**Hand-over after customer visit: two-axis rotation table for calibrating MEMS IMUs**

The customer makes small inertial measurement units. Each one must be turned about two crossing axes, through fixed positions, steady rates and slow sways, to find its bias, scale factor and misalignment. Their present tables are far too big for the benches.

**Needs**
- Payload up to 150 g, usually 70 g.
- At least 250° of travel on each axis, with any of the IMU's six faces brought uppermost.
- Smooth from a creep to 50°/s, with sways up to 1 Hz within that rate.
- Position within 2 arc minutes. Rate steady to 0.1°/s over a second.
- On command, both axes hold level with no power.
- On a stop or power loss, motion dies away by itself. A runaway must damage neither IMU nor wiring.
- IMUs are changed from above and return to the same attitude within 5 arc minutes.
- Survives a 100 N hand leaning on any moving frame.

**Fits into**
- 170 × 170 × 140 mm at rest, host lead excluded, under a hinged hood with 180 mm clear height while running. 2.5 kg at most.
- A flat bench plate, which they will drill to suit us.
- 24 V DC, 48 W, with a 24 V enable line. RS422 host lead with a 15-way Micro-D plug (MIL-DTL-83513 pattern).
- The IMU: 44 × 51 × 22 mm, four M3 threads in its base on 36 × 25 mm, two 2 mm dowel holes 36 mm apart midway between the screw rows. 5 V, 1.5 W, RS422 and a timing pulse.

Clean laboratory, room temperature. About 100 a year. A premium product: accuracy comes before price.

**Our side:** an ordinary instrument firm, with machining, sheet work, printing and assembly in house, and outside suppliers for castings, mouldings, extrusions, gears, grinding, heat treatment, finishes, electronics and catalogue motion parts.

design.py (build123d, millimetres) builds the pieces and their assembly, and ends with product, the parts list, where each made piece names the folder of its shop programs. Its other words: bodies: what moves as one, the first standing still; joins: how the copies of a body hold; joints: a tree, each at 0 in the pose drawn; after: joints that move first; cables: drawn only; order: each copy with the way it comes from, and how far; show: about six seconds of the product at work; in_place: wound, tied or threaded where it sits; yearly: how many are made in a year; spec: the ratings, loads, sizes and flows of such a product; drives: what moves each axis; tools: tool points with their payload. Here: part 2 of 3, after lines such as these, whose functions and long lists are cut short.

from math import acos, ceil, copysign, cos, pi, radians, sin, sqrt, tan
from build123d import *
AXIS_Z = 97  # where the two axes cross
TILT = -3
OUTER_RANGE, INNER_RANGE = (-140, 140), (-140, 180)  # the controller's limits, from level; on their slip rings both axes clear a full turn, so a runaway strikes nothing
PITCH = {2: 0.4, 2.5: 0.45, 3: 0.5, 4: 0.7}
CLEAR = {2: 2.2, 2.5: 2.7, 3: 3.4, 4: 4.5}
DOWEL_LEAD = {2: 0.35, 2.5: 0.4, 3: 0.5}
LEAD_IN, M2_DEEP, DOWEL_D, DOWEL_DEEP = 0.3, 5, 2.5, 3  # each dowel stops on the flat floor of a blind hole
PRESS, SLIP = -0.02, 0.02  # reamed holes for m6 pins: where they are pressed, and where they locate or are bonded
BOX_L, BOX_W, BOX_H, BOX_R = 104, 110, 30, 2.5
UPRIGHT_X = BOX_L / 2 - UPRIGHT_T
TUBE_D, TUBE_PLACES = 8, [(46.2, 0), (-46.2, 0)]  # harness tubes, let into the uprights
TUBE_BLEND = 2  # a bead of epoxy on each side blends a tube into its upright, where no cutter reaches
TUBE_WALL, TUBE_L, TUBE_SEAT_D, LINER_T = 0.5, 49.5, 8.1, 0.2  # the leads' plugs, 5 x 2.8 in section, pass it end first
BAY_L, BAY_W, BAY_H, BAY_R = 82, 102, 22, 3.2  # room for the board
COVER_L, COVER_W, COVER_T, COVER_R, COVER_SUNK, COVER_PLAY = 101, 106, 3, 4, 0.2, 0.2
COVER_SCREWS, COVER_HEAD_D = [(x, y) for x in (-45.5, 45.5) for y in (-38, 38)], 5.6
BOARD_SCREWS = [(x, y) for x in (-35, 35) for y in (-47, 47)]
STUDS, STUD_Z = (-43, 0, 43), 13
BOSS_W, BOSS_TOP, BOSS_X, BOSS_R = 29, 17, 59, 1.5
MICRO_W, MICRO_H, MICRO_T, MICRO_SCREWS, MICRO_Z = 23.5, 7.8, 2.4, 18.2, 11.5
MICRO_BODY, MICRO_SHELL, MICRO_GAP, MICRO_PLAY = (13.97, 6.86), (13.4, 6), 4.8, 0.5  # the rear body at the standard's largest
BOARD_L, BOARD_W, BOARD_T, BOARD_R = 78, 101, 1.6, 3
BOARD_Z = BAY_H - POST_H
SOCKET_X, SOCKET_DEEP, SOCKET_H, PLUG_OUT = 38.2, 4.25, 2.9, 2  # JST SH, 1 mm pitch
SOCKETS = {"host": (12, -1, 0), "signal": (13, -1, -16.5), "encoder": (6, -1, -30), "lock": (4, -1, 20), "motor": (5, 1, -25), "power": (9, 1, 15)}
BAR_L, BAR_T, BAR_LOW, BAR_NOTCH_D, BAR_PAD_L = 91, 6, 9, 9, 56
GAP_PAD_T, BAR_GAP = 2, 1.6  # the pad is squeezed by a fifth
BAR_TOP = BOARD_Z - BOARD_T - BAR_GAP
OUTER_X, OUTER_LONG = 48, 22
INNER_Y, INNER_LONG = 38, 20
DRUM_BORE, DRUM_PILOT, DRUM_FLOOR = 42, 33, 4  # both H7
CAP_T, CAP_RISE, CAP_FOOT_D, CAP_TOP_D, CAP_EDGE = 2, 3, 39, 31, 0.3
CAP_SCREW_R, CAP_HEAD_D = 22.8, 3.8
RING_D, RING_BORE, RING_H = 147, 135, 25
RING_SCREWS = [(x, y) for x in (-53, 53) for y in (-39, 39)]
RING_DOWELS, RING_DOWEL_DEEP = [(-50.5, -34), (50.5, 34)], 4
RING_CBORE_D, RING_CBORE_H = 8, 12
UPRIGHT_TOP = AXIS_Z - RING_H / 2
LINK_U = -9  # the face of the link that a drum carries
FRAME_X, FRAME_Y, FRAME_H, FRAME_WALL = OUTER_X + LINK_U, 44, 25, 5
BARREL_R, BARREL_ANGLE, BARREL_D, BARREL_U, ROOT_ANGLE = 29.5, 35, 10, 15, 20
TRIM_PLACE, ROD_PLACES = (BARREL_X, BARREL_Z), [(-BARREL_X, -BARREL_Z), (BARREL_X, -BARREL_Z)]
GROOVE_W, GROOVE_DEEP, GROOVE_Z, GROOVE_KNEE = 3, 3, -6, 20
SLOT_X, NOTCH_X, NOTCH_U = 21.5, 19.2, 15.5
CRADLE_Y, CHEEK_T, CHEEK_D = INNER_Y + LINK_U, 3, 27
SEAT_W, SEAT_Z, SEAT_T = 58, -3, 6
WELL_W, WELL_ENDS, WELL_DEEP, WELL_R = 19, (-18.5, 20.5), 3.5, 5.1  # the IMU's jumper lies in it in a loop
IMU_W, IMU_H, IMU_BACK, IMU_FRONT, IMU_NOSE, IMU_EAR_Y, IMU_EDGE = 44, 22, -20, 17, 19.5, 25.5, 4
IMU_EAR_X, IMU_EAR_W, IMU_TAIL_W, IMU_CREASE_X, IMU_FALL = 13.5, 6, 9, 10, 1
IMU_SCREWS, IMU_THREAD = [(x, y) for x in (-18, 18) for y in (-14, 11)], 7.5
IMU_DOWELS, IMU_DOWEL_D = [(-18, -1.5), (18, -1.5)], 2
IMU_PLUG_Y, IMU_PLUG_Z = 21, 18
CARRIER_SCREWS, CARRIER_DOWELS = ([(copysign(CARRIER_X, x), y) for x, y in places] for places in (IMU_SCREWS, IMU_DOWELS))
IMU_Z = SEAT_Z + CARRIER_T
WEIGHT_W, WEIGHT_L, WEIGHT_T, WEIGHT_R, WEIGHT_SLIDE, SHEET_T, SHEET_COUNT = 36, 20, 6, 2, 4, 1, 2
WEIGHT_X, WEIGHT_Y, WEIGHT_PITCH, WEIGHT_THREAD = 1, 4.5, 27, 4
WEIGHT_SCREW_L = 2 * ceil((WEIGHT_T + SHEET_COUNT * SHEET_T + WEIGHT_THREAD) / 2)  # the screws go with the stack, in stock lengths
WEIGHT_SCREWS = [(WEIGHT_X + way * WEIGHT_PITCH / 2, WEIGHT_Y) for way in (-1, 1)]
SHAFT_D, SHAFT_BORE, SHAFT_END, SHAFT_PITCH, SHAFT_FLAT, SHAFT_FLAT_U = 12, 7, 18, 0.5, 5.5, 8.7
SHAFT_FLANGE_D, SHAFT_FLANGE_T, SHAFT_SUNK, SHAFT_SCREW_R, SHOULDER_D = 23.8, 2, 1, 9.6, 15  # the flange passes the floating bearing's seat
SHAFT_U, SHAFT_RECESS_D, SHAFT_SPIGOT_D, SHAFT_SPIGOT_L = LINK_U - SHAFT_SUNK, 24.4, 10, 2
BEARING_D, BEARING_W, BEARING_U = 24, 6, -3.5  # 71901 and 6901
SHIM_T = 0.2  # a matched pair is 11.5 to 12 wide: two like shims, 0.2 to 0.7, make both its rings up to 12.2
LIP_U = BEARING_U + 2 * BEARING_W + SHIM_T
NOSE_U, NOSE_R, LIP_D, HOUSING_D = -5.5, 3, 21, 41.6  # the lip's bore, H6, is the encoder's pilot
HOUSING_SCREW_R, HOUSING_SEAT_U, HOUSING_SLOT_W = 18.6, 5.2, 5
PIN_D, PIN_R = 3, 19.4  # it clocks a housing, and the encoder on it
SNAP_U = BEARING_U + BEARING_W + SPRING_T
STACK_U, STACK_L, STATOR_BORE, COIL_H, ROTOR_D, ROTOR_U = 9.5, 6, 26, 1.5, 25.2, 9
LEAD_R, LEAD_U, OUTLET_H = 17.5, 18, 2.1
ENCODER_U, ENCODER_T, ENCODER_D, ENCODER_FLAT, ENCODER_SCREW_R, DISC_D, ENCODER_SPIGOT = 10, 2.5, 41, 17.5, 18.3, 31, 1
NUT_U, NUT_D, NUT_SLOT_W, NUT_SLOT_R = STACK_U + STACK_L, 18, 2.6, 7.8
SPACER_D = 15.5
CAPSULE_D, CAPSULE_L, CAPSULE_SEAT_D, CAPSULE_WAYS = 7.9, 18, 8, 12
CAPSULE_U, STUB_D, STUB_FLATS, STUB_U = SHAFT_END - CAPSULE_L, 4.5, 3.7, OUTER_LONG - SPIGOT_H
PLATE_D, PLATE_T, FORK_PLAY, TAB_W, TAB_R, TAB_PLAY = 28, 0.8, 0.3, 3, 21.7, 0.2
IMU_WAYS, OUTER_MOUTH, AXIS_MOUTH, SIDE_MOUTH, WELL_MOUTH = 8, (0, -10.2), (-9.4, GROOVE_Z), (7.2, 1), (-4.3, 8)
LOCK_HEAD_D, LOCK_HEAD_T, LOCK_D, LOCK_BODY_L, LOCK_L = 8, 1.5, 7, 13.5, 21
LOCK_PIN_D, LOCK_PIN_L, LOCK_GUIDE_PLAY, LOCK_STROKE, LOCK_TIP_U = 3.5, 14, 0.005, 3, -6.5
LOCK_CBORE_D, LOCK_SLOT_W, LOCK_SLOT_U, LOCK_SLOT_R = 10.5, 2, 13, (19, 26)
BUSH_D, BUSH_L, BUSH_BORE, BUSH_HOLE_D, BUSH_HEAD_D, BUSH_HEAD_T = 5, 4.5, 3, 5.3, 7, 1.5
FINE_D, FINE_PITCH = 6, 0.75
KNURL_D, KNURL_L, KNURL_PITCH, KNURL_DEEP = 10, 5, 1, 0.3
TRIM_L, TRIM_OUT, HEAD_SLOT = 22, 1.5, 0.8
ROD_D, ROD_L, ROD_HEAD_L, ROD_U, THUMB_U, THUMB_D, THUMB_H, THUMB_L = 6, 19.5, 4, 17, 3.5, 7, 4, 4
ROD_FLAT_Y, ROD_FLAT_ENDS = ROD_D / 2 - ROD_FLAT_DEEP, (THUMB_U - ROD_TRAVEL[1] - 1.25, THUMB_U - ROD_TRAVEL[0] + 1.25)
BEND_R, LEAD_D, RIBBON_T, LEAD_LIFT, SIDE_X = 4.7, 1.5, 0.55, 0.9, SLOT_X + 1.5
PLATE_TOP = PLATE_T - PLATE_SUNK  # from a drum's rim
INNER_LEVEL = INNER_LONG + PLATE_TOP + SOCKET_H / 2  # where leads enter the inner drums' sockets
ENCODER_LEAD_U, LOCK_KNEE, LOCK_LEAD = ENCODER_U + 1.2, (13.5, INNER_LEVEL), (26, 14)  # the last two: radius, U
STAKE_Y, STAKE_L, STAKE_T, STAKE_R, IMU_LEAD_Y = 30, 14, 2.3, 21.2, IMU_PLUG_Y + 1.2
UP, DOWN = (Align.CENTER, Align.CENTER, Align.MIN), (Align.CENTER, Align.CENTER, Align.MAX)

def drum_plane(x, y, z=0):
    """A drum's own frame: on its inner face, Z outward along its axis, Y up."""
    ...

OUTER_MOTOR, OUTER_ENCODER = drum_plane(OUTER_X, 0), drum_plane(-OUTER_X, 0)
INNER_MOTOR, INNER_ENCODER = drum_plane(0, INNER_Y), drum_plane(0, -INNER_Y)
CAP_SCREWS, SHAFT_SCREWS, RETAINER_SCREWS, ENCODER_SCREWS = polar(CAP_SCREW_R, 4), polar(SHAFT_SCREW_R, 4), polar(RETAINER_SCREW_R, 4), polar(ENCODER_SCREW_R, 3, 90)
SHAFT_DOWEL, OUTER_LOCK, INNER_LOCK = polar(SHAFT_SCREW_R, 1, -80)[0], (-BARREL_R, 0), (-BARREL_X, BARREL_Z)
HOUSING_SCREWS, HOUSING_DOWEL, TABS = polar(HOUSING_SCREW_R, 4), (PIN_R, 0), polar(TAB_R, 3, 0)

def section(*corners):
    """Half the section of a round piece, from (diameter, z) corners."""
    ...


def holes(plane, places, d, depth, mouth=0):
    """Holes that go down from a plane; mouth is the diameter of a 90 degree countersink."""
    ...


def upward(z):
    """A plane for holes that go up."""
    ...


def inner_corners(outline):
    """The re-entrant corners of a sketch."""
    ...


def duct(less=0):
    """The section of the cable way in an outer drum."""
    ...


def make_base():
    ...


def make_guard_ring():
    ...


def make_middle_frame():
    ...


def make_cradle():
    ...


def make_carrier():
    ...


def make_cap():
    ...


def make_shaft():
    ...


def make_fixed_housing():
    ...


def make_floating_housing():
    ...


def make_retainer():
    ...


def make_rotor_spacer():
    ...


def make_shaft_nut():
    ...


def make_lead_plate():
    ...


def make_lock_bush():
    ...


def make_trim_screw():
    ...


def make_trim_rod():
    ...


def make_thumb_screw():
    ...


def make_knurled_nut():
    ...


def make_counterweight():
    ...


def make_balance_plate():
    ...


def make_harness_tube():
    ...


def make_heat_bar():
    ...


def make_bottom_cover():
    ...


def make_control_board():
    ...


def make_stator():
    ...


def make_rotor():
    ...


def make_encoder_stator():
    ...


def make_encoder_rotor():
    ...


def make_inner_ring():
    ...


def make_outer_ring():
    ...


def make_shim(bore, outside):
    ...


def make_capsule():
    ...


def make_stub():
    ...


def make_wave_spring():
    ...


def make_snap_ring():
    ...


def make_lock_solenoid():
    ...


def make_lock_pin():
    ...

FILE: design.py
def make_imu():
    with BuildPart() as imu:
        with BuildSketch() as plan:
            with Locations((0, IMU_BACK)):
                Rectangle(IMU_W, IMU_FRONT - IMU_BACK, align=(Align.CENTER, Align.MIN))
                SlotOverall(2 * (IMU_EAR_Y + IMU_BACK), IMU_TAIL_W, rotation=90)
            Rectangle(2 * IMU_EAR_X, IMU_NOSE, align=(Align.CENTER, Align.MIN))
            with Locations((-IMU_EAR_X, IMU_FRONT), (IMU_EAR_X, IMU_FRONT)):
                SlotOverall(2 * (IMU_EAR_Y - IMU_FRONT), IMU_EAR_W, rotation=90)
            fillet(inner_corners(plan.sketch_local), 0.9)
        extrude(amount=IMU_H)
        with BuildSketch(Plane.XZ):  # the lid falls from two creases to a bevel along each side
            Polygon((IMU_CREASE_X, IMU_H), (IMU_W / 2 - IMU_EDGE + IMU_FALL, IMU_H - IMU_FALL), (IMU_W / 2, IMU_H - IMU_EDGE), (IMU_W / 2, IMU_H), align=None)
            mirror(about=Plane.YZ)
        extrude(amount=IMU_EAR_Y, both=True, mode=Mode.SUBTRACT)
        with Locations((0, -5, IMU_H)):  # recess with a field of studs
            Box(16, 12, 1, align=DOWN, mode=Mode.SUBTRACT)
            with Locations((0, 0, -1)), GridLocations(4.5, 3.6, 3, 3):
                Cylinder(1.3, 0.7, align=UP)
        with BuildSketch(drum_plane(0, IMU_NOSE, IMU_PLUG_Z)):  # connector shell
            SlotOverall(10, 3.6)
        extrude(amount=IMU_PLUG_Y - IMU_NOSE + 1.5)
        underside = upward(0)
        holes(underside, [(x, -y) for x, y in IMU_SCREWS], 3, IMU_THREAD)
        holes(underside, [(x, -y) for x, y in IMU_DOWELS], IMU_DOWEL_D + SLIP, DOWEL_DEEP + 0.5)
    return imu.part


def make_imu_plug():
    with BuildPart() as plug:
        with BuildSketch(drum_plane(0, 1).offset(-1)):
            with Locations((0, -1)):
                RectangleRounded(12, 7.6, 2.4)
        extrude(amount=2.4)
        with BuildSketch(drum_plane(0, 1).offset(-1)):
            SlotOverall(9.96, 3.56)
        extrude(amount=1.5, mode=Mode.SUBTRACT)
    return plug.part


def micro_flange():
    with BuildSketch() as flange:
        RectangleRounded(MICRO_W, MICRO_H, 1.5)
        with GridLocations(MICRO_SCREWS, 0, 2, 1):
            Circle(CLEAR[2] / 2, mode=Mode.SUBTRACT)
    return flange.sketch


def micro_shell(less=0):
    """The keyed D of the Micro-D's shells."""
    with BuildSketch() as shell:
        Trapezoid(MICRO_SHELL[0] - 2 * less, MICRO_SHELL[1] - 2 * less, 80, rotation=180)
        fillet(shell.vertices(), 1.8 - less)
    return shell.sketch


def make_receptacle():
    with BuildPart() as receptacle:
        extrude(micro_flange(), amount=-MICRO_T)
        extrude(micro_shell(), amount=MICRO_GAP)
        extrude(micro_shell(0.6), amount=MICRO_GAP, mode=Mode.SUBTRACT)
        with BuildSketch():
            RectangleRounded(*MICRO_BODY, 1.5)
        extrude(amount=-MICRO_T - 5)
    return receptacle.part


def make_host_plug():
    with BuildPart() as plug:
        extrude(micro_flange(), amount=MICRO_T)
        extrude(micro_shell(0.65), amount=0.2 - MICRO_GAP)
        with BuildSketch():
            RectangleRounded(*MICRO_BODY, 1.5)
        extrude(amount=MICRO_T + 4.5)
    return plug.part


def make_jack_post():
    with BuildPart() as post:
        with BuildSketch():
            RegularPolygon(1.6, 6, major_radius=False)
        extrude(amount=MICRO_GAP)
        Cylinder(1, 7, align=DOWN)
        holes(Plane.XY.offset(MICRO_GAP), [(0, 0)], 2, 4)
    return post.part


def make_jackscrew():
    with BuildPart() as screw:
        revolve(section((0, -5.4), (2, -5.4), (2, 0), (3.6, 0), (3.6, 7.3), (3, 7.6), (0, 7.6)), Axis.Z)
        with Locations((0, 0, 7.6)):
            Box(0.6, 4, 1, align=DOWN, mode=Mode.SUBTRACT)
    return screw.part


def make_socket(ways):
    with BuildPart() as socket:  # its mouth is at x = 0 and faces +x
        Box(SOCKET_DEEP, ways + 2, SOCKET_H, align=(Align.MAX, Align.CENTER, Align.MIN))
        with Locations((0, 0, SOCKET_H / 2)):
            Box(3, ways + 0.6, SOCKET_H - 1, align=(Align.MAX, Align.CENTER, Align.CENTER), mode=Mode.SUBTRACT)
        with Locations((0, 0, SOCKET_H / 2 + 0.4)):  # keyways
            Box(3, ways + 1.2, 0.6, align=(Align.MAX, Align.CENTER, Align.CENTER), mode=Mode.SUBTRACT)
    return socket.part


def make_plug(ways):
    with BuildPart() as plug:
        with Locations((0, 0, SOCKET_H / 2)):
            Box(3, ways + 0.64, SOCKET_H - 0.96, align=(Align.MAX, Align.CENTER, Align.CENTER))
            Box(PLUG_OUT, ways + 2, SOCKET_H - 0.4, align=(Align.MIN, Align.CENTER, Align.CENTER))
        with Locations((0, 0, SOCKET_H / 2 + 0.4)):  # keys
            Box(3, ways + 1.2, 0.6, align=(Align.MAX, Align.CENTER, Align.CENTER))
    return plug.part


def make_tube_liner():
    with BuildPart() as liner:
        bore = TUBE_D / 2 - TUBE_WALL
        Cylinder(bore - 0.02, TUBE_L, align=UP)
        Cylinder(bore - LINER_T, TUBE_L, align=UP, mode=Mode.SUBTRACT)
    return liner.part


def make_duct_liner():
    with BuildPart() as liner:
        extrude(duct(0.02), amount=DRUM_FLOOR)
        extrude(duct(LINER_T), amount=DRUM_FLOOR, mode=Mode.SUBTRACT)
    return liner.part


def make_tube_bead():
    with BuildPart() as bead:  # about the tube's axis; it fills the corner between tube and upright
        wall = UPRIGHT_X - TUBE_PLACES[0][0]
        centre = (wall - TUBE_BLEND, sqrt((TUBE_D / 2 + TUBE_BLEND) ** 2 - (wall - TUBE_BLEND) ** 2))
        with BuildSketch():
            Polygon((0, 0), (wall, 0), (wall, centre[1]), centre, align=None)
            Circle(TUBE_D / 2, mode=Mode.SUBTRACT)
            with Locations(centre):
                Circle(TUBE_BLEND - 0.1, mode=Mode.SUBTRACT)
        extrude(amount=(BAY_H + TUBE_L - BOX_H) / 2, both=True)
    return bead.part


def make_gap_pad():
    with BuildPart() as pad:
        Box(BAR_PAD_L, BAR_T - 1, GAP_PAD_T, align=UP)
    return pad.part


def make_groove_staking():
    with BuildPart() as staking:  # x runs from the groove's floor
        with BuildSketch(Plane.XZ):
            Rectangle(GROOVE_DEEP - 0.2, GROOVE_W, align=(Align.MIN, Align.CENTER))
            SlotCenterPoint((0, 0), (LEAD_LIFT, 0), LEAD_D + 0.1, mode=Mode.SUBTRACT)
        extrude(amount=STAKE_L / 2, both=True)
    return staking.part


def make_notch_staking():
    with BuildPart() as staking:  # x runs from the slot's floor, y is U
        with Locations((0, NOTCH_U)):
            Box(STAKE_T, INNER_LONG - NOTCH_U, GROOVE_W, align=(Align.MIN, Align.MIN, Align.CENTER))
        with Locations((SIDE_X - SLOT_X - BEND_R, LEAD_U - BEND_R)):
            Torus(BEND_R, LEAD_D / 2 + 0.1, mode=Mode.SUBTRACT)
    return staking.part


def make_lock_staking():
    with BuildPart() as staking:  # x is the radius, z is U
        with Locations((STAKE_R, 0, LOCK_SLOT_U)):
            Box(STAKE_T, LOCK_SLOT_W, INNER_LONG - LOCK_SLOT_U, align=(Align.MIN, Align.CENTER, Align.MIN))
        knee, end = (Vector(r, 0, u) for r, u in (LOCK_KNEE, LOCK_LEAD))
        holes(Plane(end, z_dir=end - knee), [(0, 0)], LEAD_D - 0.2, (end - knee).length)
    return staking.part


def make_screw(d, long, head_d, head_h, key, kind="cap"):
    """A cap, button or countersunk screw with its socket."""
    with BuildPart() as screw:
        head = {"cap": [(d, 0), (head_d, 0), (head_d, 0.9 * head_h), (head_d - 0.2 * head_h, head_h)], "sunk": [(d, (d - head_d) / 2), (head_d, 0)],
                "button": [(d, 0), (head_d, 0), (head_d, 0.15 * head_h), (0.9 * head_d, 0.4 * head_h), (0.7 * head_d, 0.75 * head_h), (0.45 * head_d, head_h)]}[kind]
        revolve(section((0, -long), (0.8 * d, -long), (d, 0.1 * d - long), *head, (0, head_h)), Axis.Z)
        with BuildSketch(Plane.XY.offset(head_h)):
            RegularPolygon(key / 2, 6, major_radius=False)
        extrude(amount=-0.42 * d, mode=Mode.SUBTRACT)
    return screw.part


def make_dowel(d, long):
    with BuildPart() as dowel:  # with the 15 degree leads of ISO 2338
        lead = DOWEL_LEAD[d]
        tip = d - 2 * lead * tan(radians(15))
        revolve(section((0, 0), (tip, 0), (d, lead), (d, long - lead), (tip, long), (0, long)), Axis.Z)
    return dowel.part


# ---- Where things stand
CENTRE = Location((0, 0, AXIS_Z))
MIDDLE = Location((0, 0, AXIS_Z), (TILT, 0, 0))
FLIP = Rot(180, 0, 0)
# The four drums, and the shafts that turn in them: outer motor, outer encoder, inner motor, inner encoder
DRUMS = [CENTRE * OUTER_MOTOR.location, CENTRE * OUTER_ENCODER.location, MIDDLE * INNER_MOTOR.location, MIDDLE * INNER_ENCODER.location]
SHAFTS = [MIDDLE * drum.location for drum in (OUTER_MOTOR, OUTER_ENCODER, INNER_MOTOR, INNER_ENCODER)]
RIMS = [drum * Pos(0, 0, long) for drum, long in zip(DRUMS, (OUTER_LONG, OUTER_LONG, INNER_LONG, INNER_LONG))]
PLATES = [rim * Pos(0, 0, PLATE_TOP) for rim in RIMS]
MOTORS, ENCODERS, SLIP_RINGS = slice(0, 4, 2), slice(1, 4, 2), slice(0, 3)
LOCKS = [DRUMS[1] * Pos(*OUTER_LOCK), DRUMS[3] * Pos(*INNER_LOCK)]
BUSHES = [SHAFTS[1] * Pos(*OUTER_LOCK), SHAFTS[3] * Pos(*INNER_LOCK)]
TRIM, RODS = DRUMS[3] * Pos(*TRIM_PLACE), [DRUMS[3] * Pos(*place) for place in ROD_PLACES]
THUMBS = [rod * Pos(0, -ROD_FLAT_Y - THUMB_L, THUMB_U) * Rot(90, 0, 0) for rod in RODS]
MICRO = drum_plane(-BOSS_X, 0, MICRO_Z).location
JACKS = [MICRO * Pos(way * MICRO_SCREWS / 2, 0) for way in (-1, 1)]
# Each kind of socket with its places: on the board first, then in line
PORTS = {name: [Pos(end * SOCKET_X, y, BOARD_Z - BOARD_T) * Rot(0, 0, 90 - 90 * end) * FLIP] for name, (ways, end, y) in SOCKETS.items()}
PORTS["motor"].append(PLATES[2] * Pos(*AXIS_MOUTH) * Rot(0, 0, 180))
PORTS["encoder"].append(PLATES[3] * Pos(*AXIS_MOUTH) * Rot(0, 0, 180))
PORTS["lock"].append(PLATES[3] * Pos(*SIDE_MOUTH) * Rot(0, 0, -90))
PORTS["imu"] = [place * Rot(0, 0, -90) for place in (PLATES[2] * Pos(*SIDE_MOUTH), MIDDLE * Pos(*WELL_MOUTH, SEAT_Z - WELL_DEEP))]
PORTS["slip ring"] = [plate * Pos(*OUTER_MOUTH) * Rot(0, 0, -90) for plate in PLATES[:2]]
PORT_WAYS = {"imu": IMU_WAYS, "slip ring": CAPSULE_WAYS, **{name: ways for name, (ways, end, y) in SOCKETS.items()}}
SEAT_UNDER = SEAT_Z - SEAT_T
WEIGHT_Z = SEAT_UNDER - SHEET_COUNT * SHEET_T
BEADS = [Pos(x, y, (BOX_H + BAY_H + TUBE_L) / 2) * Rot(0, 0, 0 if x > 0 else 180) * side for x, y in TUBE_PLACES for side in (Rot(), FLIP)]
# The frame's four cable ways: inner motor, inner lock, IMU, inner encoder
WAYS = [MIDDLE * Pos(0, 0, GROOVE_Z) * turn for turn in (Rot(), FLIP, Rot(0, 180, 0), Rot(0, 0, 180))]
LOCK_WAYS = [DRUMS[1] * Rot(0, 0, 180), DRUMS[3] * Rot(0, 0, 180 - BARREL_ANGLE)]

if __name__ == "__main__":
    cap, shaft, nut, bush, lead_plate, balance_plate = make_cap(), make_shaft(), make_shaft_nut(), make_lock_bush(), make_lead_plate(), make_balance_plate()
    fixed_housing, floating_housing, retainer, spacer = make_fixed_housing(), make_floating_housing(), make_retainer(), make_rotor_spacer()
    stator, rotor, encoder_stator, encoder_rotor = make_stator(), make_rotor(), make_encoder_stator(), make_encoder_rotor()
    inner_ring, outer_ring, spring, capsule, stub = make_inner_ring(), make_outer_ring(), make_wave_spring(), make_capsule(), make_stub()
    inner_shim, outer_shim = make_shim(SHAFT_D + 0.05, SPACER_D), make_shim(LIP_D, BEARING_D - 0.2)
    solenoid, lock_pin, knurled_nut, trim_rod, thumb_screw = make_lock_solenoid(), make_lock_pin(), make_knurled_nut(), make_trim_rod(), make_thumb_screw()
    jack_post, jackscrew = make_jack_post(), make_jackscrew()
    socket, plug = ({name: make(ways) for name, ways in PORT_WAYS.items()} for make in (make_socket, make_plug))
    sunk_m2, sunk_m25, button_m25 = make_screw(2, 6, CAP_HEAD_D, 0, 1.4, "sunk"), make_screw(2.5, 8, COVER_HEAD_D, 0, 1.5, "sunk"), make_screw(2.5, 8, 4.7, 1.4, 1.5, "button")
    m2, m25, m4 = make_screw(2, 6, 3.8, 2, 1.5), make_screw(2.5, 5, 4.5, 2.5, 2), make_screw(4, 20, 7, 4, 3)
    m3_short, m3, m3_long = (make_screw(3, long, 5.5, 3, 2.5) for long in (6, 10, WEIGHT_SCREW_L))
    short_dowel, ring_dowel, imu_dowel, housing_dowel, encoder_dowel = (make_dowel(*size) for size in ((DOWEL_D, 6), (DOWEL_D, 8), (IMU_DOWEL_D, 6), (PIN_D, 6), (PIN_D, 12)))
    snap_ring, groove_staking, notch_staking, lock_staking = make_snap_ring(), make_groove_staking(), make_notch_staking(), make_lock_staking()
    tube, tube_liner, duct_liner, tube_bead = make_harness_tube(), make_tube_liner(), make_duct_liner(), make_tube_bead()
    assembly = Compound(children=[
        Location() * make_base(),  # Base-1
        CENTRE * make_guard_ring(),  # Guard ring-1
        MIDDLE * make_middle_frame(),  # Middle frame-1
        MIDDLE * make_cradle(),  # Cradle-1
        *[Pos(x, y, UPRIGHT_TOP - RING_DOWEL_DEEP) * ring_dowel for x, y in RING_DOWELS],  # Ring dowel
        *[Pos(x, y, AXIS_Z + RING_H / 2 - RING_CBORE_H) * m4 for x, y in RING_SCREWS],  # Ring screw
        *[Pos(x, y, BAY_H) * tube for x, y in TUBE_PLACES],  # Harness tube
        *[Pos(x, y, BAY_H) * tube_liner for x, y in TUBE_PLACES],  # Tube liner
        *[place * tube_bead for place in BEADS],  # Tube bead
        *[drum * duct_liner for drum in DRUMS[:2]],  # Duct liner
        *[rim * cap for rim in RIMS],  # Cap
        *[rim * Pos(x, y, CAP_T) * sunk_m2 for rim in RIMS for x, y in CAP_SCREWS],  # Cap screw
        *[place * shaft for place in SHAFTS],  # Shaft
        *[place * Pos(x, y, SHAFT_U + SHAFT_FLANGE_T) * m2 for place in SHAFTS for x, y in SHAFT_SCREWS],  # Shaft screw
        *[place * Pos(*SHAFT_DOWEL, SHAFT_U - DOWEL_DEEP) * short_dowel for place in SHAFTS],  # Shaft dowel
        *[place * nut for place in SHAFTS],  # Shaft nut
        *[place * capsule for place in SHAFTS[SLIP_RINGS]],  # Slip ring capsule
        *[place * stub for place in DRUMS[SLIP_RINGS]],  # Slip ring stub
        *[place * Pos(0, 0, -PLATE_T) * lead_plate for place in PLATES],  # Lead plate
        *[place * floating_housing for place in DRUMS[MOTORS]],  # Floating housing
        *[place * fixed_housing for place in DRUMS[ENCODERS]],  # Fixed housing
        *[place * Pos(x, y, HOUSING_SEAT_U) * m25 for place in DRUMS for x, y in HOUSING_SCREWS],  # Housing screw
        *[place * Pos(*HOUSING_DOWEL, DRUM_FLOOR - DOWEL_DEEP) * housing_dowel for place in DRUMS[MOTORS]],  # Housing dowel
        *[place * Pos(*HOUSING_DOWEL, DRUM_FLOOR - DOWEL_DEEP) * encoder_dowel for place in DRUMS[ENCODERS]],  # Encoder dowel
        *[place * Pos(0, 0, BEARING_U) * inner_ring for place in SHAFTS[MOTORS]],  # Floating bearing inner ring
        *[place * Pos(0, 0, BEARING_U) * outer_ring for place in DRUMS[MOTORS]],  # Floating bearing outer ring
        *[place * Pos(0, 0, BEARING_U + BEARING_W) * spring for place in DRUMS[MOTORS]],  # Wave spring
        *[place * Pos(0, 0, SNAP_U) * snap_ring for place in DRUMS[MOTORS]],  # Snap ring
        *[place * spacer for place in SHAFTS[MOTORS]],  # Rotor spacer
        *[place * stator for place in DRUMS[MOTORS]],  # Motor stator
        *[place * rotor for place in SHAFTS[MOTORS]],  # Motor rotor
        *[place * Pos(0, 0, BEARING_U + k * BEARING_W) * inner_ring for place in SHAFTS[ENCODERS] for k in (0, 1)],  # Angular bearing inner ring
        *[place * Pos(0, 0, BEARING_U + k * BEARING_W) * outer_ring for place in DRUMS[ENCODERS] for k in (0, 1)],  # Angular bearing outer ring
        *[place * Pos(0, 0, LIP_U - SHIM_T) * inner_shim for place in SHAFTS[ENCODERS]],  # Inner shim
        *[place * Pos(0, 0, LIP_U - SHIM_T) * outer_shim for place in DRUMS[ENCODERS]],  # Outer shim
        *[place * retainer for place in DRUMS[ENCODERS]],  # Retainer
        *[place * Pos(x, y, NOSE_U) * FLIP * sunk_m2 for place in DRUMS[ENCODERS] for x, y in RETAINER_SCREWS],  # Retainer screw
        *[place * encoder_stator for place in DRUMS[ENCODERS]],  # Encoder stator
        *[place * Pos(x, y, ENCODER_U + ENCODER_T) * m2 for place in DRUMS[ENCODERS] for x, y in ENCODER_SCREWS],  # Encoder screw
        *[place * encoder_rotor for place in SHAFTS[ENCODERS]],  # Encoder rotor
        *[place * Pos(0, 0, BARREL_U) * solenoid for place in LOCKS],  # Lock solenoid
        *[place * Pos(0, 0, LOCK_TIP_U) * lock_pin for place in LOCKS],  # Lock pin
        *[place * knurled_nut for place in LOCKS],  # Lock nut
        *[place * Pos(0, 0, LINK_U + BUSH_HEAD_T) * bush for place in BUSHES],  # Lock bush
        *[place * Pos(FRAME_X - GROOVE_DEEP, STAKE_Y) * groove_staking for place in WAYS],  # Groove staking
        *[place * Pos(SLOT_X, INNER_Y) * notch_staking for place in WAYS],  # Notch staking
        *[place * lock_staking for place in LOCK_WAYS],  # Lock staking
        TRIM * Pos(0, 0, BARREL_U + TRIM_OUT) * Rot(0, 0, -50) * make_trim_screw(),  # Trim screw-1
        TRIM * knurled_nut,  # Trim nut-1
        *[place * Pos(0, 0, ROD_U) * trim_rod for place in RODS],  # Trim rod
        *[place * thumb_screw for place in THUMBS],  # Thumb screw
        MIDDLE * Pos(0, 0, SEAT_Z) * make_carrier(),  # Carrier-1
        *[MIDDLE * Pos(x, y, IMU_Z) * m3 for x, y in CARRIER_SCREWS],  # Carrier screw
        *[MIDDLE * Pos(x, y, SEAT_Z - DOWEL_DEEP) * short_dowel for x, y in CARRIER_DOWELS],  # Carrier dowel
        MIDDLE * Pos(0, 0, IMU_Z) * make_imu(),  # IMU-1
        MIDDLE * Pos(0, IMU_PLUG_Y, IMU_Z + IMU_PLUG_Z) * make_imu_plug(),  # IMU plug-1
        *[MIDDLE * Pos(x, y, SEAT_Z) * FLIP * m3 for x, y in IMU_SCREWS],  # IMU screw
        *[MIDDLE * Pos(x, y, IMU_Z - DOWEL_DEEP) * imu_dowel for x, y in IMU_DOWELS],  # IMU dowel
        *[MIDDLE * Pos(WEIGHT_X, WEIGHT_Y, SEAT_UNDER - k * SHEET_T) * FLIP * balance_plate for k in range(SHEET_COUNT)],  # Balance plate
        MIDDLE * Pos(WEIGHT_X, WEIGHT_Y, WEIGHT_Z) * FLIP * make_counterweight(),  # Counterweight-1
        *[MIDDLE * Pos(x, y, WEIGHT_Z - WEIGHT_T) * FLIP * m3_long for x, y in WEIGHT_SCREWS],  # Weight screw
        Pos(0, 0, BOARD_Z) * FLIP * make_control_board(),  # Control board-1
        *[Pos(x, y, BOARD_Z - BOARD_T) * FLIP * m3_short for x, y in BOARD_SCREWS],  # Board screw
        *[place * socket["host"] for place in PORTS["host"]],  # Host socket
        *[place * plug["host"] for place in PORTS["host"]],  # Host lead plug
        *[place * socket["power"] for place in PORTS["power"]],  # Power socket
        *[place * plug["power"] for place in PORTS["power"]],  # Power lead plug
        *[place * socket["signal"] for place in PORTS["signal"]],  # Signal socket
        *[place * plug["signal"] for place in PORTS["signal"]],  # Signal lead plug
        *[place * socket["motor"] for place in PORTS["motor"]],  # Motor socket
        *[place * plug["motor"] for place in PORTS["motor"]],  # Motor lead plug
        *[place * socket["encoder"] for place in PORTS["encoder"]],  # Encoder socket
        *[place * plug["encoder"] for place in PORTS["encoder"]],  # Encoder lead plug
        *[place * socket["lock"] for place in PORTS["lock"]],  # Lock socket
        *[place * plug["lock"] for place in PORTS["lock"]],  # Lock lead plug
        *[place * socket["imu"] for place in PORTS["imu"]],  # IMU socket
        *[place * plug["imu"] for place in PORTS["imu"]],  # IMU lead plug
        *[place * socket["slip ring"] for place in PORTS["slip ring"]],  # Slip ring socket
        *[place * plug["slip ring"] for place in PORTS["slip ring"]],  # Slip ring lead plug
        drum_plane(0, -BAY_W / 2).location * make_heat_bar(),  # Heat bar-1
        Pos(0, (BAR_T - BAY_W) / 2, BAR_TOP) * make_gap_pad(),  # Gap pad-1
        *[drum_plane(0, -BOX_W / 2, STUD_Z).location * Pos(x, 0) * button_m25 for x in STUDS],  # Heat bar screw
        Pos(0, 0, COVER_T + COVER_SUNK) * FLIP * make_bottom_cover(),  # Bottom cover-1
        *[Pos(x, y, COVER_SUNK) * FLIP * sunk_m25 for x, y in COVER_SCREWS],  # Cover screw
        MICRO * make_receptacle(),  # Receptacle-1
        *[place * jack_post for place in JACKS],  # Jack post
        MICRO * Pos(0, 0, MICRO_GAP) * make_host_plug(),  # Host plug-1
        *[place * Pos(0, 0, MICRO_GAP + MICRO_T) * jackscrew for place in JACKS],  # Jackscrew
    ])


# ---- Cables
def route(d, finish, *runs, bend=BEND_R):
    """A cable through runs of (body, frame, corner, corner, ...), rounded at each corner."""
    corners = [(body, (frame * Pos(*point)).position) for body, frame, *points in runs for point in points]
    ways = [(b - a).normalized() for (_, a), (_, b) in zip(corners, corners[1:])]
    through = [(*corners[0], ways[0])]
    for (body, corner), come, go in zip(corners[1:], ways, ways[1:]):
        back = max(bend, 3.1 * d) * tan(acos(min(come.dot(go), 1)) / 2)
        through += [(body, corner - come * back, come), (body, corner + go * back, go)] if back > 0.2 else [(body, corner, go)]
    through.append((*corners[-1], ways[-1]))
    return {"d": d, "finish": finish, "through": [[body, [round(v, 2) for v in at], [round(v, 3) for v in way]] for body, at, way in through]}


def at_port(body, name, k, *reach, across=0):
    """Points on a socket's axis, so far out from its mouth."""
    return body, PORTS[name][k], *[(x, across, SOCKET_H / 2) for x in reach]


def from_board(name, x, y, across=0):
    """From a plug on the board into a harness tube, and up it."""
    _, end, plug_y = SOCKETS[name]
    level, lane = BOARD_Z - BOARD_T - SOCKET_H / 2, 46.5 + across * copysign(0.5, plug_y)
    return "base", Location(), (end * (SOCKET_X + PLUG_OUT), plug_y + across, level), (end * lane, plug_y + across, level), (end * x, y, level - 1)


def harness(name, k, side):
    """One of two bundles from the board to an outer slip ring's socket."""
    end, y = SOCKETS[name][1], side * HARNESS_GAP / 2
    return route(LEAD_D, "black plastic", from_board(name, 45.3, y, -y), ("base", DRUMS[k], (end * y, -22, 45.3 - OUTER_X), (end * y, -22, 17)),
                 at_port("base", "slip ring", k, PLUG_OUT + 2.3, PLUG_OUT, across=end * y))


def round_frame(end, way, name):
    """From an outer slip ring's capsule along the frame's groove, through an inner drum's notch, to a plug."""
    x, y, k = end * (FRAME_X - GROOVE_DEEP + LEAD_LIFT), way * 0.8, 0 if name == "imu" else 1
    groove = [(end * (OUTER_X + CAPSULE_U), y, 0), (x, y, 0), (x, way * GROOVE_KNEE, GROOVE_Z), (x, way * SIDE_Y, GROOVE_Z), (end * SIDE_X, way * SIDE_Y, GROOVE_Z)]
    notch = [(end * SIDE_X, way * (INNER_Y + 16.6), GROOVE_Z), (end * 12.9, way * (INNER_Y + INNER_LEVEL), GROOVE_Z)]
    reach = (PLUG_OUT,) if end == way else (SIDE_MOUTH[1] - GROOVE_Z, PLUG_OUT)
    return route(LEAD_D, "black plastic", ("middle frame", MIDDLE, *groove, *notch), at_port("middle frame", name, k, *reach))


def to_lock(body, frame, knee_r):
    """Out of a drum through the slot, to a lock."""
    (r0, u0), (r1, u1) = LOCK_KNEE, LOCK_LEAD
    return body, frame, (knee_r, 0, u0 + (u1 - u0) * (knee_r - r0) / (r1 - r0)), (r1, 0, u1)


SIDE_Y, HARNESS_GAP, RIBBON_U, SOCKET_BACK = FRAME_Y + 2.7, 3.6, STUB_U + 2, -SOCKET_DEEP
WELL_Z, WELL_LANE = SEAT_Z - WELL_DEEP + SOCKET_H / 2, 5.2

# Rails: 24 V from the host through the Micro-D, a 3 A fuse and a reverse diode; 0.9 A with both motors at their rating, 2.2 A while both peak.
# From it two buck converters give 5.6 V, and three regulators 3.3 V, 0.2 A (logic), 5 V, 0.5 A (encoders) and 5 V, 0.5 A (IMU).
# The last two limit a short outside the board to 1 A, which plugs, slip rings and wires bear.
# Stop circuit: the host's 24 V enable line, behind a reverse diode of its own, holds three relays and, through a Schmitt buffer, wakes both bridges. When it opens, or power fails,
# K1 and K2 take the motors off their bridges and short their windings, which brakes both axes, and K3 takes both lock coils off their bridges.
# Outer motor (0.33 A rated, 1 A peak; its thermistor shuts the bridge off at 100 C): bridge U4, 3 x AWG 28 and 2 x AWG 32, up the tube at +x.
# Inner motor (the same): bridge U5, by the power harness up the tube at +x, the slip ring in the outer motor's shaft, and the frame's groove.
# Outer lock (24 V, 0.5 A pulses behind a resettable fuse, with its switch): H-bridge U6, 4 x AWG 32, up the tube at -x.
# Inner lock (the same): H-bridge U7, by the power harness and the same slip ring.
# Outer encoder (5 V, BiSS-C): transceiver U10, 6 x AWG 32, up the tube at -x.
# Inner encoder (the same): transceiver U11, by the signal harness up the tube at -x and the slip ring in the outer encoder's shaft.
# IMU (5 V, RS422, timing pulse): transceiver U9, by the signal harness, the same slip ring, the one in the inner motor's shaft, and a jumper that unplugs at both ends.
# Each RS422 pair has a TVS array at its socket on the board, and each of the two timing lines a TVS diode.
# No lead twists or bends in use. Each bundle holds its own return, and is drawn as one cable
CABLES = [
    route(LEAD_D, "black plastic", from_board("motor", 44.5, 0), ("base", DRUMS[0], (0, -22.4, 44.5 - OUTER_X), (0, -22.4, LEAD_U), (0, -LEAD_R, LEAD_U))),
    route(LEAD_D, "black plastic", from_board("encoder", 44.5, 0), ("base", DRUMS[1], (0, -22.4, 44.5 - OUTER_X), (0, -22.4, ENCODER_LEAD_U), (0, -ENCODER_FLAT, ENCODER_LEAD_U))),
    route(1.2, "black plastic", from_board("lock", 43.9, 1.3), ("base", DRUMS[1], (-1.3, -20.4, 43.9 - OUTER_X), (-3.7, -20.6, 18.5)), to_lock("base", LOCK_WAYS[0], 17.5)),
    *[harness(name, k, side) for k, name in enumerate(("power", "signal")) for side in (-1, 1)],
    # The slip rings' flat leads, from their stubs
    *[route(RIBBON_T, "black plastic", ("base", DRUMS[k], (0, 0, STUB_U), (0, 0, RIBBON_U)), at_port("base", "slip ring", k, SOCKET_BACK - 1.5, SOCKET_BACK), bend=0) for k in (0, 1)],

    route(RIBBON_T, "black plastic", ("middle frame", DRUMS[2], (0, 0, STUB_U), (0, 0, RIBBON_U), (0, 9, RIBBON_U - 0.6)), at_port("middle frame", "imu", 0, SOCKET_BACK - 3.8, SOCKET_BACK), bend=0),
    round_frame(1, 1, "motor"), round_frame(1, -1, "lock"), round_frame(-1, -1, "encoder"), round_frame(-1, 1, "imu"),
    # The inner motor's, encoder's and lock's own leads
    route(LEAD_D, "black plastic", at_port("middle frame", "motor", 1, SOCKET_BACK),
          ("middle frame", DRUMS[2], (0, GROOVE_Z, INNER_LEVEL), (0, -13.3, INNER_LEVEL), (0, 1.5 - LEAD_R, STACK_U + STACK_L + COIL_H + OUTLET_H))),
    route(LEAD_D, "black plastic", at_port("middle frame", "encoder", 1, SOCKET_BACK),
          ("middle frame", DRUMS[3], (0, GROOVE_Z, INNER_LEVEL), (0, -ENCODER_FLAT - 0.8, INNER_LEVEL), (0, -ENCODER_FLAT - 0.8, ENCODER_LEAD_U))),
    route(1.2, "black plastic", at_port("middle frame", "lock", 1, SOCKET_BACK, SOCKET_BACK - 5.8), to_lock("middle frame", LOCK_WAYS[1], LOCK_KNEE[0])),
    # From the inner slip ring's capsule to the cradle's socket, and the IMU's jumper
    route(LEAD_D, "black plastic", ("cradle", MIDDLE, (0, INNER_Y + CAPSULE_U, 0), (0, CRADLE_Y - CHEEK_T, 0), (-3.5, 17.5, WELL_Z)), at_port("cradle", "imu", 1, SOCKET_BACK)),
    route(LEAD_D, "black plastic", at_port("cradle", "imu", 1, PLUG_OUT),
          ("cradle", MIDDLE, (WELL_MOUTH[0], WELL_ENDS[0] + 2, WELL_Z), (WELL_LANE, WELL_ENDS[0] + 2, WELL_Z), (WELL_LANE, WELL_ENDS[1], WELL_Z + 0.5), (WELL_LANE, WELL_ENDS[1], 3),
           (0, IMU_LEAD_Y, 11.5), (0, IMU_LEAD_Y, IMU_Z + IMU_PLUG_Z - 4.8))),
    # From the Micro-D to the board: supply, RS422, and timing and enable lines
    *[route(1.5, "white plastic", ("base", Location(), (MICRO_T + 5 - BOSS_X, y, MICRO_Z), (-49, y, MICRO_Z), (-43.6, y, BOARD_Z - BOARD_T - SOCKET_H / 2), (-SOCKET_X - PLUG_OUT, y, BOARD_Z - BOARD_T - SOCKET_H / 2))) for y in (-4, 0, 4)],
    # The tails of the host's plug
    *[route(1.4, "white plastic", ("base", MICRO, (x, z, MICRO_GAP + MICRO_T + 4.5), (x, z, 15), (0.5 * x - 5, z, 22))) for x in (-4.5, -3, -1.5, 0, 1.5, 3, 4.5) for z in (-0.8, 0.8)],
    # The host's bonding wire, on a jack post
    route(1.6, "yellow plastic", ("base", JACKS[1], (1.8, 0, MICRO_GAP / 2), (7.6, -0.5, MICRO_GAP / 2), (5.5, -1.5, 15), (-5, -2, 26))),
]


def copies(name, *numbers):
    return [f"{name}-{k}" for k in numbers]


def screws(name, set_number, count=4):
    """The screws of one of several like sets."""
    return copies(name, *range(count * (set_number - 1) + 1, count * set_number + 1))


def way(frame, sign=1):
    """Where a frame's Z points."""
    return [round(sign * v, 5) for v in frame.z_axis.direction]


def put(what, frame, travel, sign=1):
    return {"put": what if isinstance(what, list) else [what], "from": way(frame, sign), "travel": travel}


def plug_in(name, k):
    """A plug comes down in front of its socket, and is pushed home."""
    place, copy = PORTS[name][k], f"{PORT_NAMES[name]} lead plug-{k + 1}"
    return {"put": [copy], "path": [[round(4 * v, 5) for v in place.x_axis.direction], [22 * v for v in way(place)]]}


def turning_parts(n):
    """What turns with the shafts of axis n (1 outer, 2 inner)."""
    m, e = 2 * n - 1, 2 * n
    return [*copies("Shaft", m, e), *screws("Shaft screw", m), *screws("Shaft screw", e), *copies("Shaft dowel", m, e), *copies("Shaft nut", m, e), *copies("Slip ring capsule", *(k for k in (m, e) if k < 4)),
            f"Floating bearing inner ring-{n}", f"Rotor spacer-{n}", f"Motor rotor-{n}", *copies("Angular bearing inner ring", m, e), f"Inner shim-{n}", f"Encoder rotor-{n}", f"Lock bush-{n}"]


def standing_parts(n):
    """What stands in the drums of axis n."""
    m, e = 2 * n - 1, 2 * n
    return [*copies("Cap", m, e), *screws("Cap screw", m), *screws("Cap screw", e), *screws("Housing screw", m), *screws("Housing screw", e), *copies("Angular bearing outer ring", m, e),
            *screws("Retainer screw", n), *screws("Encoder screw", n, 3), *copies("Lead plate", m, e), *copies("Slip ring stub", *(k for k in (m, e) if k < 4)),
            *[copy for drum in (m, e) for name, k in PLATE_PORTS[drum] for copy in port(name, k)],
            *[f"{name}-{n}" for name in ("Floating housing", "Fixed housing", "Housing dowel", "Encoder dowel", "Floating bearing outer ring", "Wave spring", "Snap ring",
                                         "Motor stator", "Retainer", "Outer shim", "Encoder stator", "Lock solenoid", "Lock nut", "Lock staking")]]


def port(name, k):
    """A socket and its plug."""
    return [f"{PORT_NAMES[name]} {half}-{k + 1}" for half in ("socket", "lead plug")]


def fit_drums(n):
    """Dowels and lock of axis n, before its link goes in."""
    motor, encoder = DRUMS[2 * n - 2], DRUMS[2 * n - 1]
    return [put(f"Housing dowel-{n}", motor, 25), put(f"Encoder dowel-{n}", encoder, 25),
            put([f"Lock solenoid-{n}", f"Lock pin-{n}"], encoder, 30), put(f"Lock nut-{n}", encoder, 10, -1)]


def fit_shaft(k):
    """A shaft, with its slip ring bonded in on the bench."""
    drum = DRUMS[k - 1]
    if k == 4:
        return [put("Shaft-4", drum, 35), put(screws("Shaft screw", k), drum, 38)]
    return [{"group": f"shaft {k}", "steps": [{"put": [f"Shaft-{k}"]}, put([f"Slip ring capsule-{k}", f"Slip ring stub-{k}"], drum, 20)]},
            put(f"@shaft {k}", drum, 35), put(screws("Shaft screw", k), drum, 38)]


def build_axis(n, staking):
    """Shafts, bearings, motor, encoder, sockets and caps of axis n, all from outside through the drums."""
    m, e = 2 * n - 1, 2 * n
    motor, encoder = DRUMS[m - 1], DRUMS[e - 1]
    return [*fit_shaft(m), *fit_shaft(e),
            {"group": f"bearing unit {n}", "steps": [
                {"put": [f"Fixed housing-{n}"]}, put(f"Outer shim-{n}", encoder, 15, -1),
                *[put([f"Angular bearing inner ring-{k}", f"Angular bearing outer ring-{k}"], encoder, 15, -1) for k in (e, m)],
                put(f"Retainer-{n}", encoder, 5, -1), put(screws("Retainer screw", n), encoder, 8, -1)]},
            put(f"@bearing unit {n}", encoder, 30), put(screws("Housing screw", e), encoder, 25), put(f"Inner shim-{n}", encoder, 16),
            put(f"Encoder stator-{n}", encoder, 15), put(screws("Encoder screw", n, 3), encoder, 18), put(f"Encoder rotor-{n}", encoder, 16), put(f"Shaft nut-{e}", encoder, 10),
            put(f"Floating housing-{n}", motor, 30), put(screws("Housing screw", m), motor, 25), put(f"Motor stator-{n}", motor, 16),
            put([f"Floating bearing inner ring-{n}", f"Floating bearing outer ring-{n}"], motor, 28), put(f"Wave spring-{n}", motor, 22), put(f"Snap ring-{n}", motor, 22),
            put(f"Rotor spacer-{n}", motor, 22), put(f"Motor rotor-{n}", motor, 15), put(f"Shaft nut-{m}", motor, 10),
            *[step for drum in (m, e) for step in (put(f"Lead plate-{drum}", DRUMS[drum - 1], 5), put([port(*at)[0] for at in PLATE_PORTS[drum]], DRUMS[drum - 1], 5),
                                                   *[plug_in(*at) for at in PLATE_PORTS[drum]])],
            {"put": [f"Lock staking-{n}", *staking], "in_place": "poured"},
            *[step for k in (m, e) for step in (put(f"Cap-{k}", DRUMS[k - 1], 4), put(screws("Cap screw", k), DRUMS[k - 1], 8))]]


def thread(male, d, pitch, start, end):
    return {"male": male, "d": d, "pitch": pitch, "from": list(start), "to": list(end)}


def made(folder, material, finish, **more):
    return {"folder": folder, "material": material, "finish": finish, **more}


def bought(name, finish, grams, **more):
    return {"bought": name, "finish": finish, "grams": grams, **more}


ALU, SHEET, BLACK, STAINLESS, BRASS = "aluminium 6061-T6", "aluminium 5052-H32", "black anodised", "stainless steel 303", "brass C360"
SUNK_M2 = bought("countersunk hexalobular screw ISO 14581 M2x6 A2", "stainless steel", 0.16, threads=[thread(True, 2, 0.4, (0, 0, -0.9), (0, 0, -6))])
SOLENOID = "latching tubular solenoid lock 7 x 21, 24 V 12 W pulsed, 3.5 mm stroke, with lapped guide, hardened taper pin latched at 1.5 N, and position switch"
MOTOR = "frameless brushless torque motor 42 x 9, 12 slots, 14 poles, 24 V, 0.08 N m at 0.33 A, 0.24 N m at 1 A, with 10k B3950 thermistor"
SLIP_RING = "capsule slip ring 7.9 x 18, 12 ways of 1 A, gold on gold, with its own bearings and leads"
ANGULAR = "angular contact ball bearing 71901 C 2RZ P4, 12 x 24 x 6, non-contact shields, greased, matched back to back, 20 N preload"
KNURL_THREAD = [thread(False, FINE_D, FINE_PITCH, (0, 0, 0), (0, 0, -KNURL_L))]
STAKING = bought("neutral-cure silicone adhesive, as cured", "black rubber", 0.08, material="silicone")
FRAME_STAKING = [*copies("Groove staking", 1, 2, 3, 4), *copies("Notch staking", 1, 2, 3, 4)]
LEVEL = Location()
PORT_NAMES = {name: "IMU" if name == "imu" else name.capitalize() for name in PORTS}
PLATE_PORTS = {1: [("slip ring", 0)], 2: [("slip ring", 1)], 3: [("motor", 1), ("imu", 0)], 4: [("encoder", 1), ("lock", 1)]}  # the sockets in each drum
BOARD_SOCKETS, PAYLOAD = [port(name, 0)[0] for name in SOCKETS], ["Carrier-1", *copies("IMU dowel", 1, 2), "IMU-1", *screws("IMU screw", 1), "IMU plug-1"]
BALANCE_PLATES = copies("Balance plate", *range(1, SHEET_COUNT + 1))

product = {
    "name": "Two-axis IMU rotation table",
    "yearly": 100,
    "pieces": {
        "Base": made("base", ALU, BLACK),
        "Guard ring": made("guard_ring", ALU, BLACK),
        "Middle frame": made("middle_frame", "aluminium 7075-T6", BLACK, threads=[thread(False, FINE_D, FINE_PITCH, (x, -INNER_Y - BARREL_U, z), (x, -INNER_Y, z)) for x, z in [TRIM_PLACE]]
                             + [thread(False, 2.5, PITCH[2.5], (x, -INNER_Y - THUMB_U, z - BARREL_D / 2), (x, -INNER_Y - THUMB_U, z - ROD_D / 2)) for x, z in ROD_PLACES]),
        "Cradle": made("cradle", "aluminium 7075-T6", BLACK),
        "Cap": made("cap", ALU, BLACK),
        "Shaft": made("shaft", STAINLESS, "stainless steel", threads=[thread(True, SHAFT_D, SHAFT_PITCH, (0, 0, NUT_U), (0, 0, SHAFT_END))]),
        "Shaft nut": made("shaft_nut", BRASS, "brass", threads=[thread(False, SHAFT_D, SHAFT_PITCH, (0, 0, NUT_U), (0, 0, SHAFT_END))]),
        "Fixed housing": made("fixed_housing", STAINLESS, "blackened steel"),
        "Floating housing": made("floating_housing", STAINLESS, "blackened steel"),
        "Retainer": made("retainer", ALU, BLACK),
        "Rotor spacer": made("rotor_spacer", STAINLESS, "stainless steel"),
        "Lead plate": made("lead_plate", SHEET, "aluminium"),
        "Carrier": made("carrier", "aluminium 7075-T6", BLACK),
        "Lock bush": made("lock_bush", "stainless steel 420", "stainless steel"),
        "Trim screw": made("trim_screw", BRASS, "brass", threads=[thread(True, FINE_D, FINE_PITCH, (0, 0, -1.5), (0, 0, -TRIM_L))]),
        "Trim rod": made("trim_rod", BRASS, "brass"),
        "Thumb screw": made("thumb_screw", BRASS, "brass", threads=[thread(True, 2.5, PITCH[2.5], (0, 0, -0.8), (0, 0, -THUMB_L))]),
        "Trim nut": made("trim_nut", BRASS, "brass", threads=KNURL_THREAD),
        "Lock nut": made("lock_nut", STAINLESS, "stainless steel", threads=KNURL_THREAD),
        "Counterweight": made("counterweight", BRASS, "black paint"),
        "Balance plate": made("balance_plate", "brass C260", "brass"),
        "Harness tube": made("harness_tube", ALU, BLACK),
        "Heat bar": made("heat_bar", ALU, "aluminium"),
        "Bottom cover": made("bottom_cover", SHEET, BLACK),
        "Control board": made("control_board", "FR4", "green plastic"),
        "Motor stator": bought(MOTOR, "copper", 45),
        "Motor rotor": bought(MOTOR, "steel", 19),
        "Encoder stator": bought("hollow absolute encoder stator 41 mm with 21 h6 spigot, 20 bit, all-round sensing, BiSS-C, 5 V", "green plastic", 8),
        "Encoder rotor": bought("hollow absolute encoder rotor 31 mm with hub, 12 mm D bore", "aluminium", 7),
        "Angular bearing inner ring": bought(ANGULAR, "steel", 3.5),
        "Angular bearing outer ring": bought(ANGULAR, "steel", 7.5),
        "Inner shim": bought("precision shim 12 x 15.5, from a set of 0.2 to 0.7", "steel", 0.12),
        "Outer shim": bought("precision shim 21 x 23.8, from a set of 0.2 to 0.7", "steel", 0.15),
        "Slip ring capsule": bought(SLIP_RING, "black plastic", 3),
        "Slip ring stub": bought(SLIP_RING, "black plastic", 1),
        "Floating bearing inner ring": {"bought": "BEARING 6901"},  # 2Z: both shields, greased
        "Floating bearing outer ring": {"bought": "BEARING 6901"},
        "Wave spring": bought("wave spring for 24 mm bearing, 2.5 free, 20 N at 1.0", "steel", 0.3, flexible=True),
        "Snap ring": bought("bore snap ring SB 24, spring steel", "blackened steel", 0.9, flexible=True),
        "Lock solenoid": bought(SOLENOID, "stainless steel", 5, threads=[thread(True, FINE_D, FINE_PITCH, (0, 0, -LOCK_BODY_L), (0, 0, -LOCK_L))]),
        "Lock pin": bought(SOLENOID, "steel", 0.8),
        "IMU": bought("MEMS inertial measurement unit, RS422, 5 V 1.5 W", "aluminium", 70, threads=[thread(False, 3, 0.5, (x, y, 0), (x, y, IMU_THREAD)) for x, y in IMU_SCREWS]),
        "IMU plug": bought("9-way Nano-D plug, right angle", "nickel", 0.6),
        "Receptacle": bought("J30J-15 Micro-D receptacle, 3 A a contact", "nickel", 3),
        "Host plug": bought("J30J-15 Micro-D plug, 3 A a contact", "nickel", 3),
        "Jack post": bought("Micro-D jack post M2", "stainless steel", 0.4, threads=[thread(True, 2, 0.4, (0, 0, 0), (0, 0, -7)), thread(False, 2, 0.4, (0, 0, MICRO_GAP), (0, 0, MICRO_GAP - 4))]),
        "Jackscrew": bought("Micro-D slotted jackscrew M2", "stainless steel", 0.7, threads=[thread(True, 2, 0.4, (0, 0, -1), (0, 0, -5.4))]),
        **{f"{PORT_NAMES[name]} socket": bought(f"JST SM{ways:02}B-SRSS-TB socket, 1 A a contact", "white plastic", round(0.025 * ways, 2)) for name, ways in PORT_WAYS.items()},
        **{f"{PORT_NAMES[name]} lead plug": bought(f"JST SHR-{ways:02}V-S plug", "white plastic", round(0.017 * ways, 2)) for name, ways in PORT_WAYS.items()},
        "Tube liner": bought("varnished glass sleeving 6.6 x 0.2, cut to 49.5", "black plastic", 0.35),
        "Duct liner": bought("varnished glass sleeving 8 x 0.2, cut to 4", "black plastic", 0.04),
        "Tube bead": bought("black epoxy resin, as cured", "black plastic", 0.05, material="resin"),
        "Gap pad": bought("self-adhesive thermal gap pad 56 x 5 x 2, 3 W/mK, 15 Shore 00", "grey rubber", 1.6, material="silicone"),
        **dict.fromkeys(("Groove staking", "Notch staking", "Lock staking"), STAKING),
        # All screws from here on, but those of IMU, carrier and weight, go in with low-strength threadlocker, which the joins leave out
        "Cap screw": SUNK_M2,
        "Retainer screw": SUNK_M2,
        "Ring screw": {"bought": "ISO4762 M4x20", "finish": "blackened steel"},
        "Shaft screw": {"bought": "ISO4762 M2x6"},
        "Encoder screw": {"bought": "ISO4762 M2x6"},
        "Housing screw": {"bought": "ISO4762 M2.5x5"},
        "IMU screw": {"bought": "ISO4762 M3x10"},
        "Carrier screw": {"bought": "ISO4762 M3x10", "finish": "blackened steel"},
        "Weight screw": {"bought": f"ISO4762 M3x{WEIGHT_SCREW_L}"},
        "Board screw": {"bought": "ISO4762 M3x6"},
        "Heat bar screw": {"bought": "ISO7380 M2.5x8", "finish": "blackened steel"},
        "Cover screw": {"bought": "ISO10642 M2.5x8"},
        "Ring dowel": {"bought": "ISO2338 2.5x8"},
        "Shaft dowel": {"bought": "ISO2338 2.5x6"},
        "IMU dowel": {"bought": "ISO2338 2x6"},
        "Housing dowel": {"bought": "ISO2338 3x6"},
        "Encoder dowel": {"bought": "ISO2338 3x12"},
        "Carrier dowel": {"bought": "ISO2338 2.5x6"},
    },
    "bodies": {
        "base": ["Base-1", "Guard ring-1", *standing_parts(1)],
        "middle frame": ["Middle frame-1", *turning_parts(1), *standing_parts(2), "Trim screw-1", "Trim nut-1", *copies("Trim rod", 1, 2), *copies("Thumb screw", 1, 2), *FRAME_STAKING],
        "cradle": ["Cradle-1", *turning_parts(2), *port("imu", 1), *PAYLOAD, *screws("Carrier screw", 1), *copies("Carrier dowel", 1, 2), *BALANCE_PLATES, "Counterweight-1", *copies("Weight screw", 1, 2)],
        "outer lock pin": ["Lock pin-1"],
        "inner lock pin": ["Lock pin-2"],
    },
    "joins": [
        *[[f"{name}-{n}", holder, how] for n, holder in ((1, "Guard ring-1"), (2, "Middle frame-1"))
          for name, how in (("Motor stator", "glue"), ("Housing dowel", "press"), ("Encoder dowel", "press"), ("Lock staking", "glue"))],
        *[[copy, "Middle frame-1", "glue"] for copy in (*FRAME_STAKING, "Lock bush-1")],
        *[[copy, "Cradle-1", "glue"] for copy in ("Lock bush-2", port("imu", 1)[0])],
        *[[f"Shaft nut-{k}", f"Shaft-{k}", "glue"] for k in (1, 2, 3, 4)],  # threadlocker
        *[[f"Lock nut-{n}", f"Lock solenoid-{n}", "glue"] for n in (1, 2)],  # threadlocker
        *[[f"Slip ring capsule-{k}", f"Shaft-{k}", "glue"] for k in (1, 2, 3)],  # low-strength retaining compound
        *[[f"Snap ring-{n}", f"Floating housing-{n}", "snap"] for n in (1, 2)],
        *[[copy, "Base-1", "press"] for copy in copies("Ring dowel", 1, 2)],
        *[[f"{name}-{k}", holder, "glue"] for k in (1, 2) for name, holder in (("Harness tube", "Base-1"), ("Tube liner", f"Harness tube-{k}"), ("Duct liner", "Guard ring-1"))],
        *[[copy, "Base-1", "glue"] for copy in copies("Tube bead", 1, 2, 3, 4)],
        *[[copy, "Middle frame-1", "press"] for copy in copies("Shaft dowel", 1, 2)],
        *[[copy, "Cradle-1", "press"] for copy in (*copies("Shaft dowel", 3, 4), *copies("Carrier dowel", 1, 2))],
        *[[copy, "Carrier-1", "glue"] for copy in copies("IMU dowel", 1, 2)],
        *[[socket, "Control board-1", "solder"] for socket in BOARD_SOCKETS],
        *[[port(*at)[0], f"Lead plate-{drum}", "glue"] for drum, ports in PLATE_PORTS.items() for at in ports],
        *[[*reversed(port(name, k)), "press"] for name, places in PORTS.items() for k in range(len(places))],  # they hold by friction and come out by hand
        ["IMU plug-1", "IMU-1", "press"],  # two small jackscrews hold it
        ["Gap pad-1", "Heat bar-1", "glue"],
    ],
    "joints": [
        {"name": "outer", "type": "hinge", "on": "base", "moves": "middle frame", "at": [0, 0, AXIS_Z], "axis": [1, 0, 0], "range": [end - TILT for end in OUTER_RANGE]},
        {"name": "inner", "type": "hinge", "on": "middle frame", "moves": "cradle", "at": [0, 0, AXIS_Z], "axis": way(DRUMS[2]), "range": list(INNER_RANGE)},
        # A lock's pin latches at both ends of its stroke. The drive holds its axis at zero while it moves, so it bears no side load.
        {"name": "outer lock", "type": "slide", "on": "base", "moves": "outer lock pin", "at": list(LOCKS[0].position), "axis": way(LOCKS[0], -1), "range": [0, LOCK_STROKE], "after": {"outer": -TILT}},
        {"name": "inner lock", "type": "slide", "on": "middle frame", "moves": "inner lock pin", "at": list(LOCKS[1].position), "axis": way(LOCKS[1], -1), "range": [0, LOCK_STROKE]},
    ],
    "drives": [
        {"joint": "outer", "by": ["Motor stator-1", "Motor rotor-1"], "rated": 0.08, "peak": 0.24, "speed": 50},
        {"joint": "inner", "by": ["Motor stator-2", "Motor rotor-2"], "rated": 0.08, "peak": 0.24, "speed": 50},
        {"joint": "outer lock", "by": ["Lock solenoid-1", "Lock pin-1"], "rated": 0.5, "peak": 1.5, "speed": 100},
        {"joint": "inner lock", "by": ["Lock solenoid-2", "Lock pin-2"], "rated": 0.5, "peak": 1.5, "speed": 100},
    ],
    "tools": [{"on": "Cradle-1", "at": list((MIDDLE * Pos(0, 0, IMU_Z + IMU_H / 2)).position), "payload_kg": 0.15}],
    "cables": CABLES,
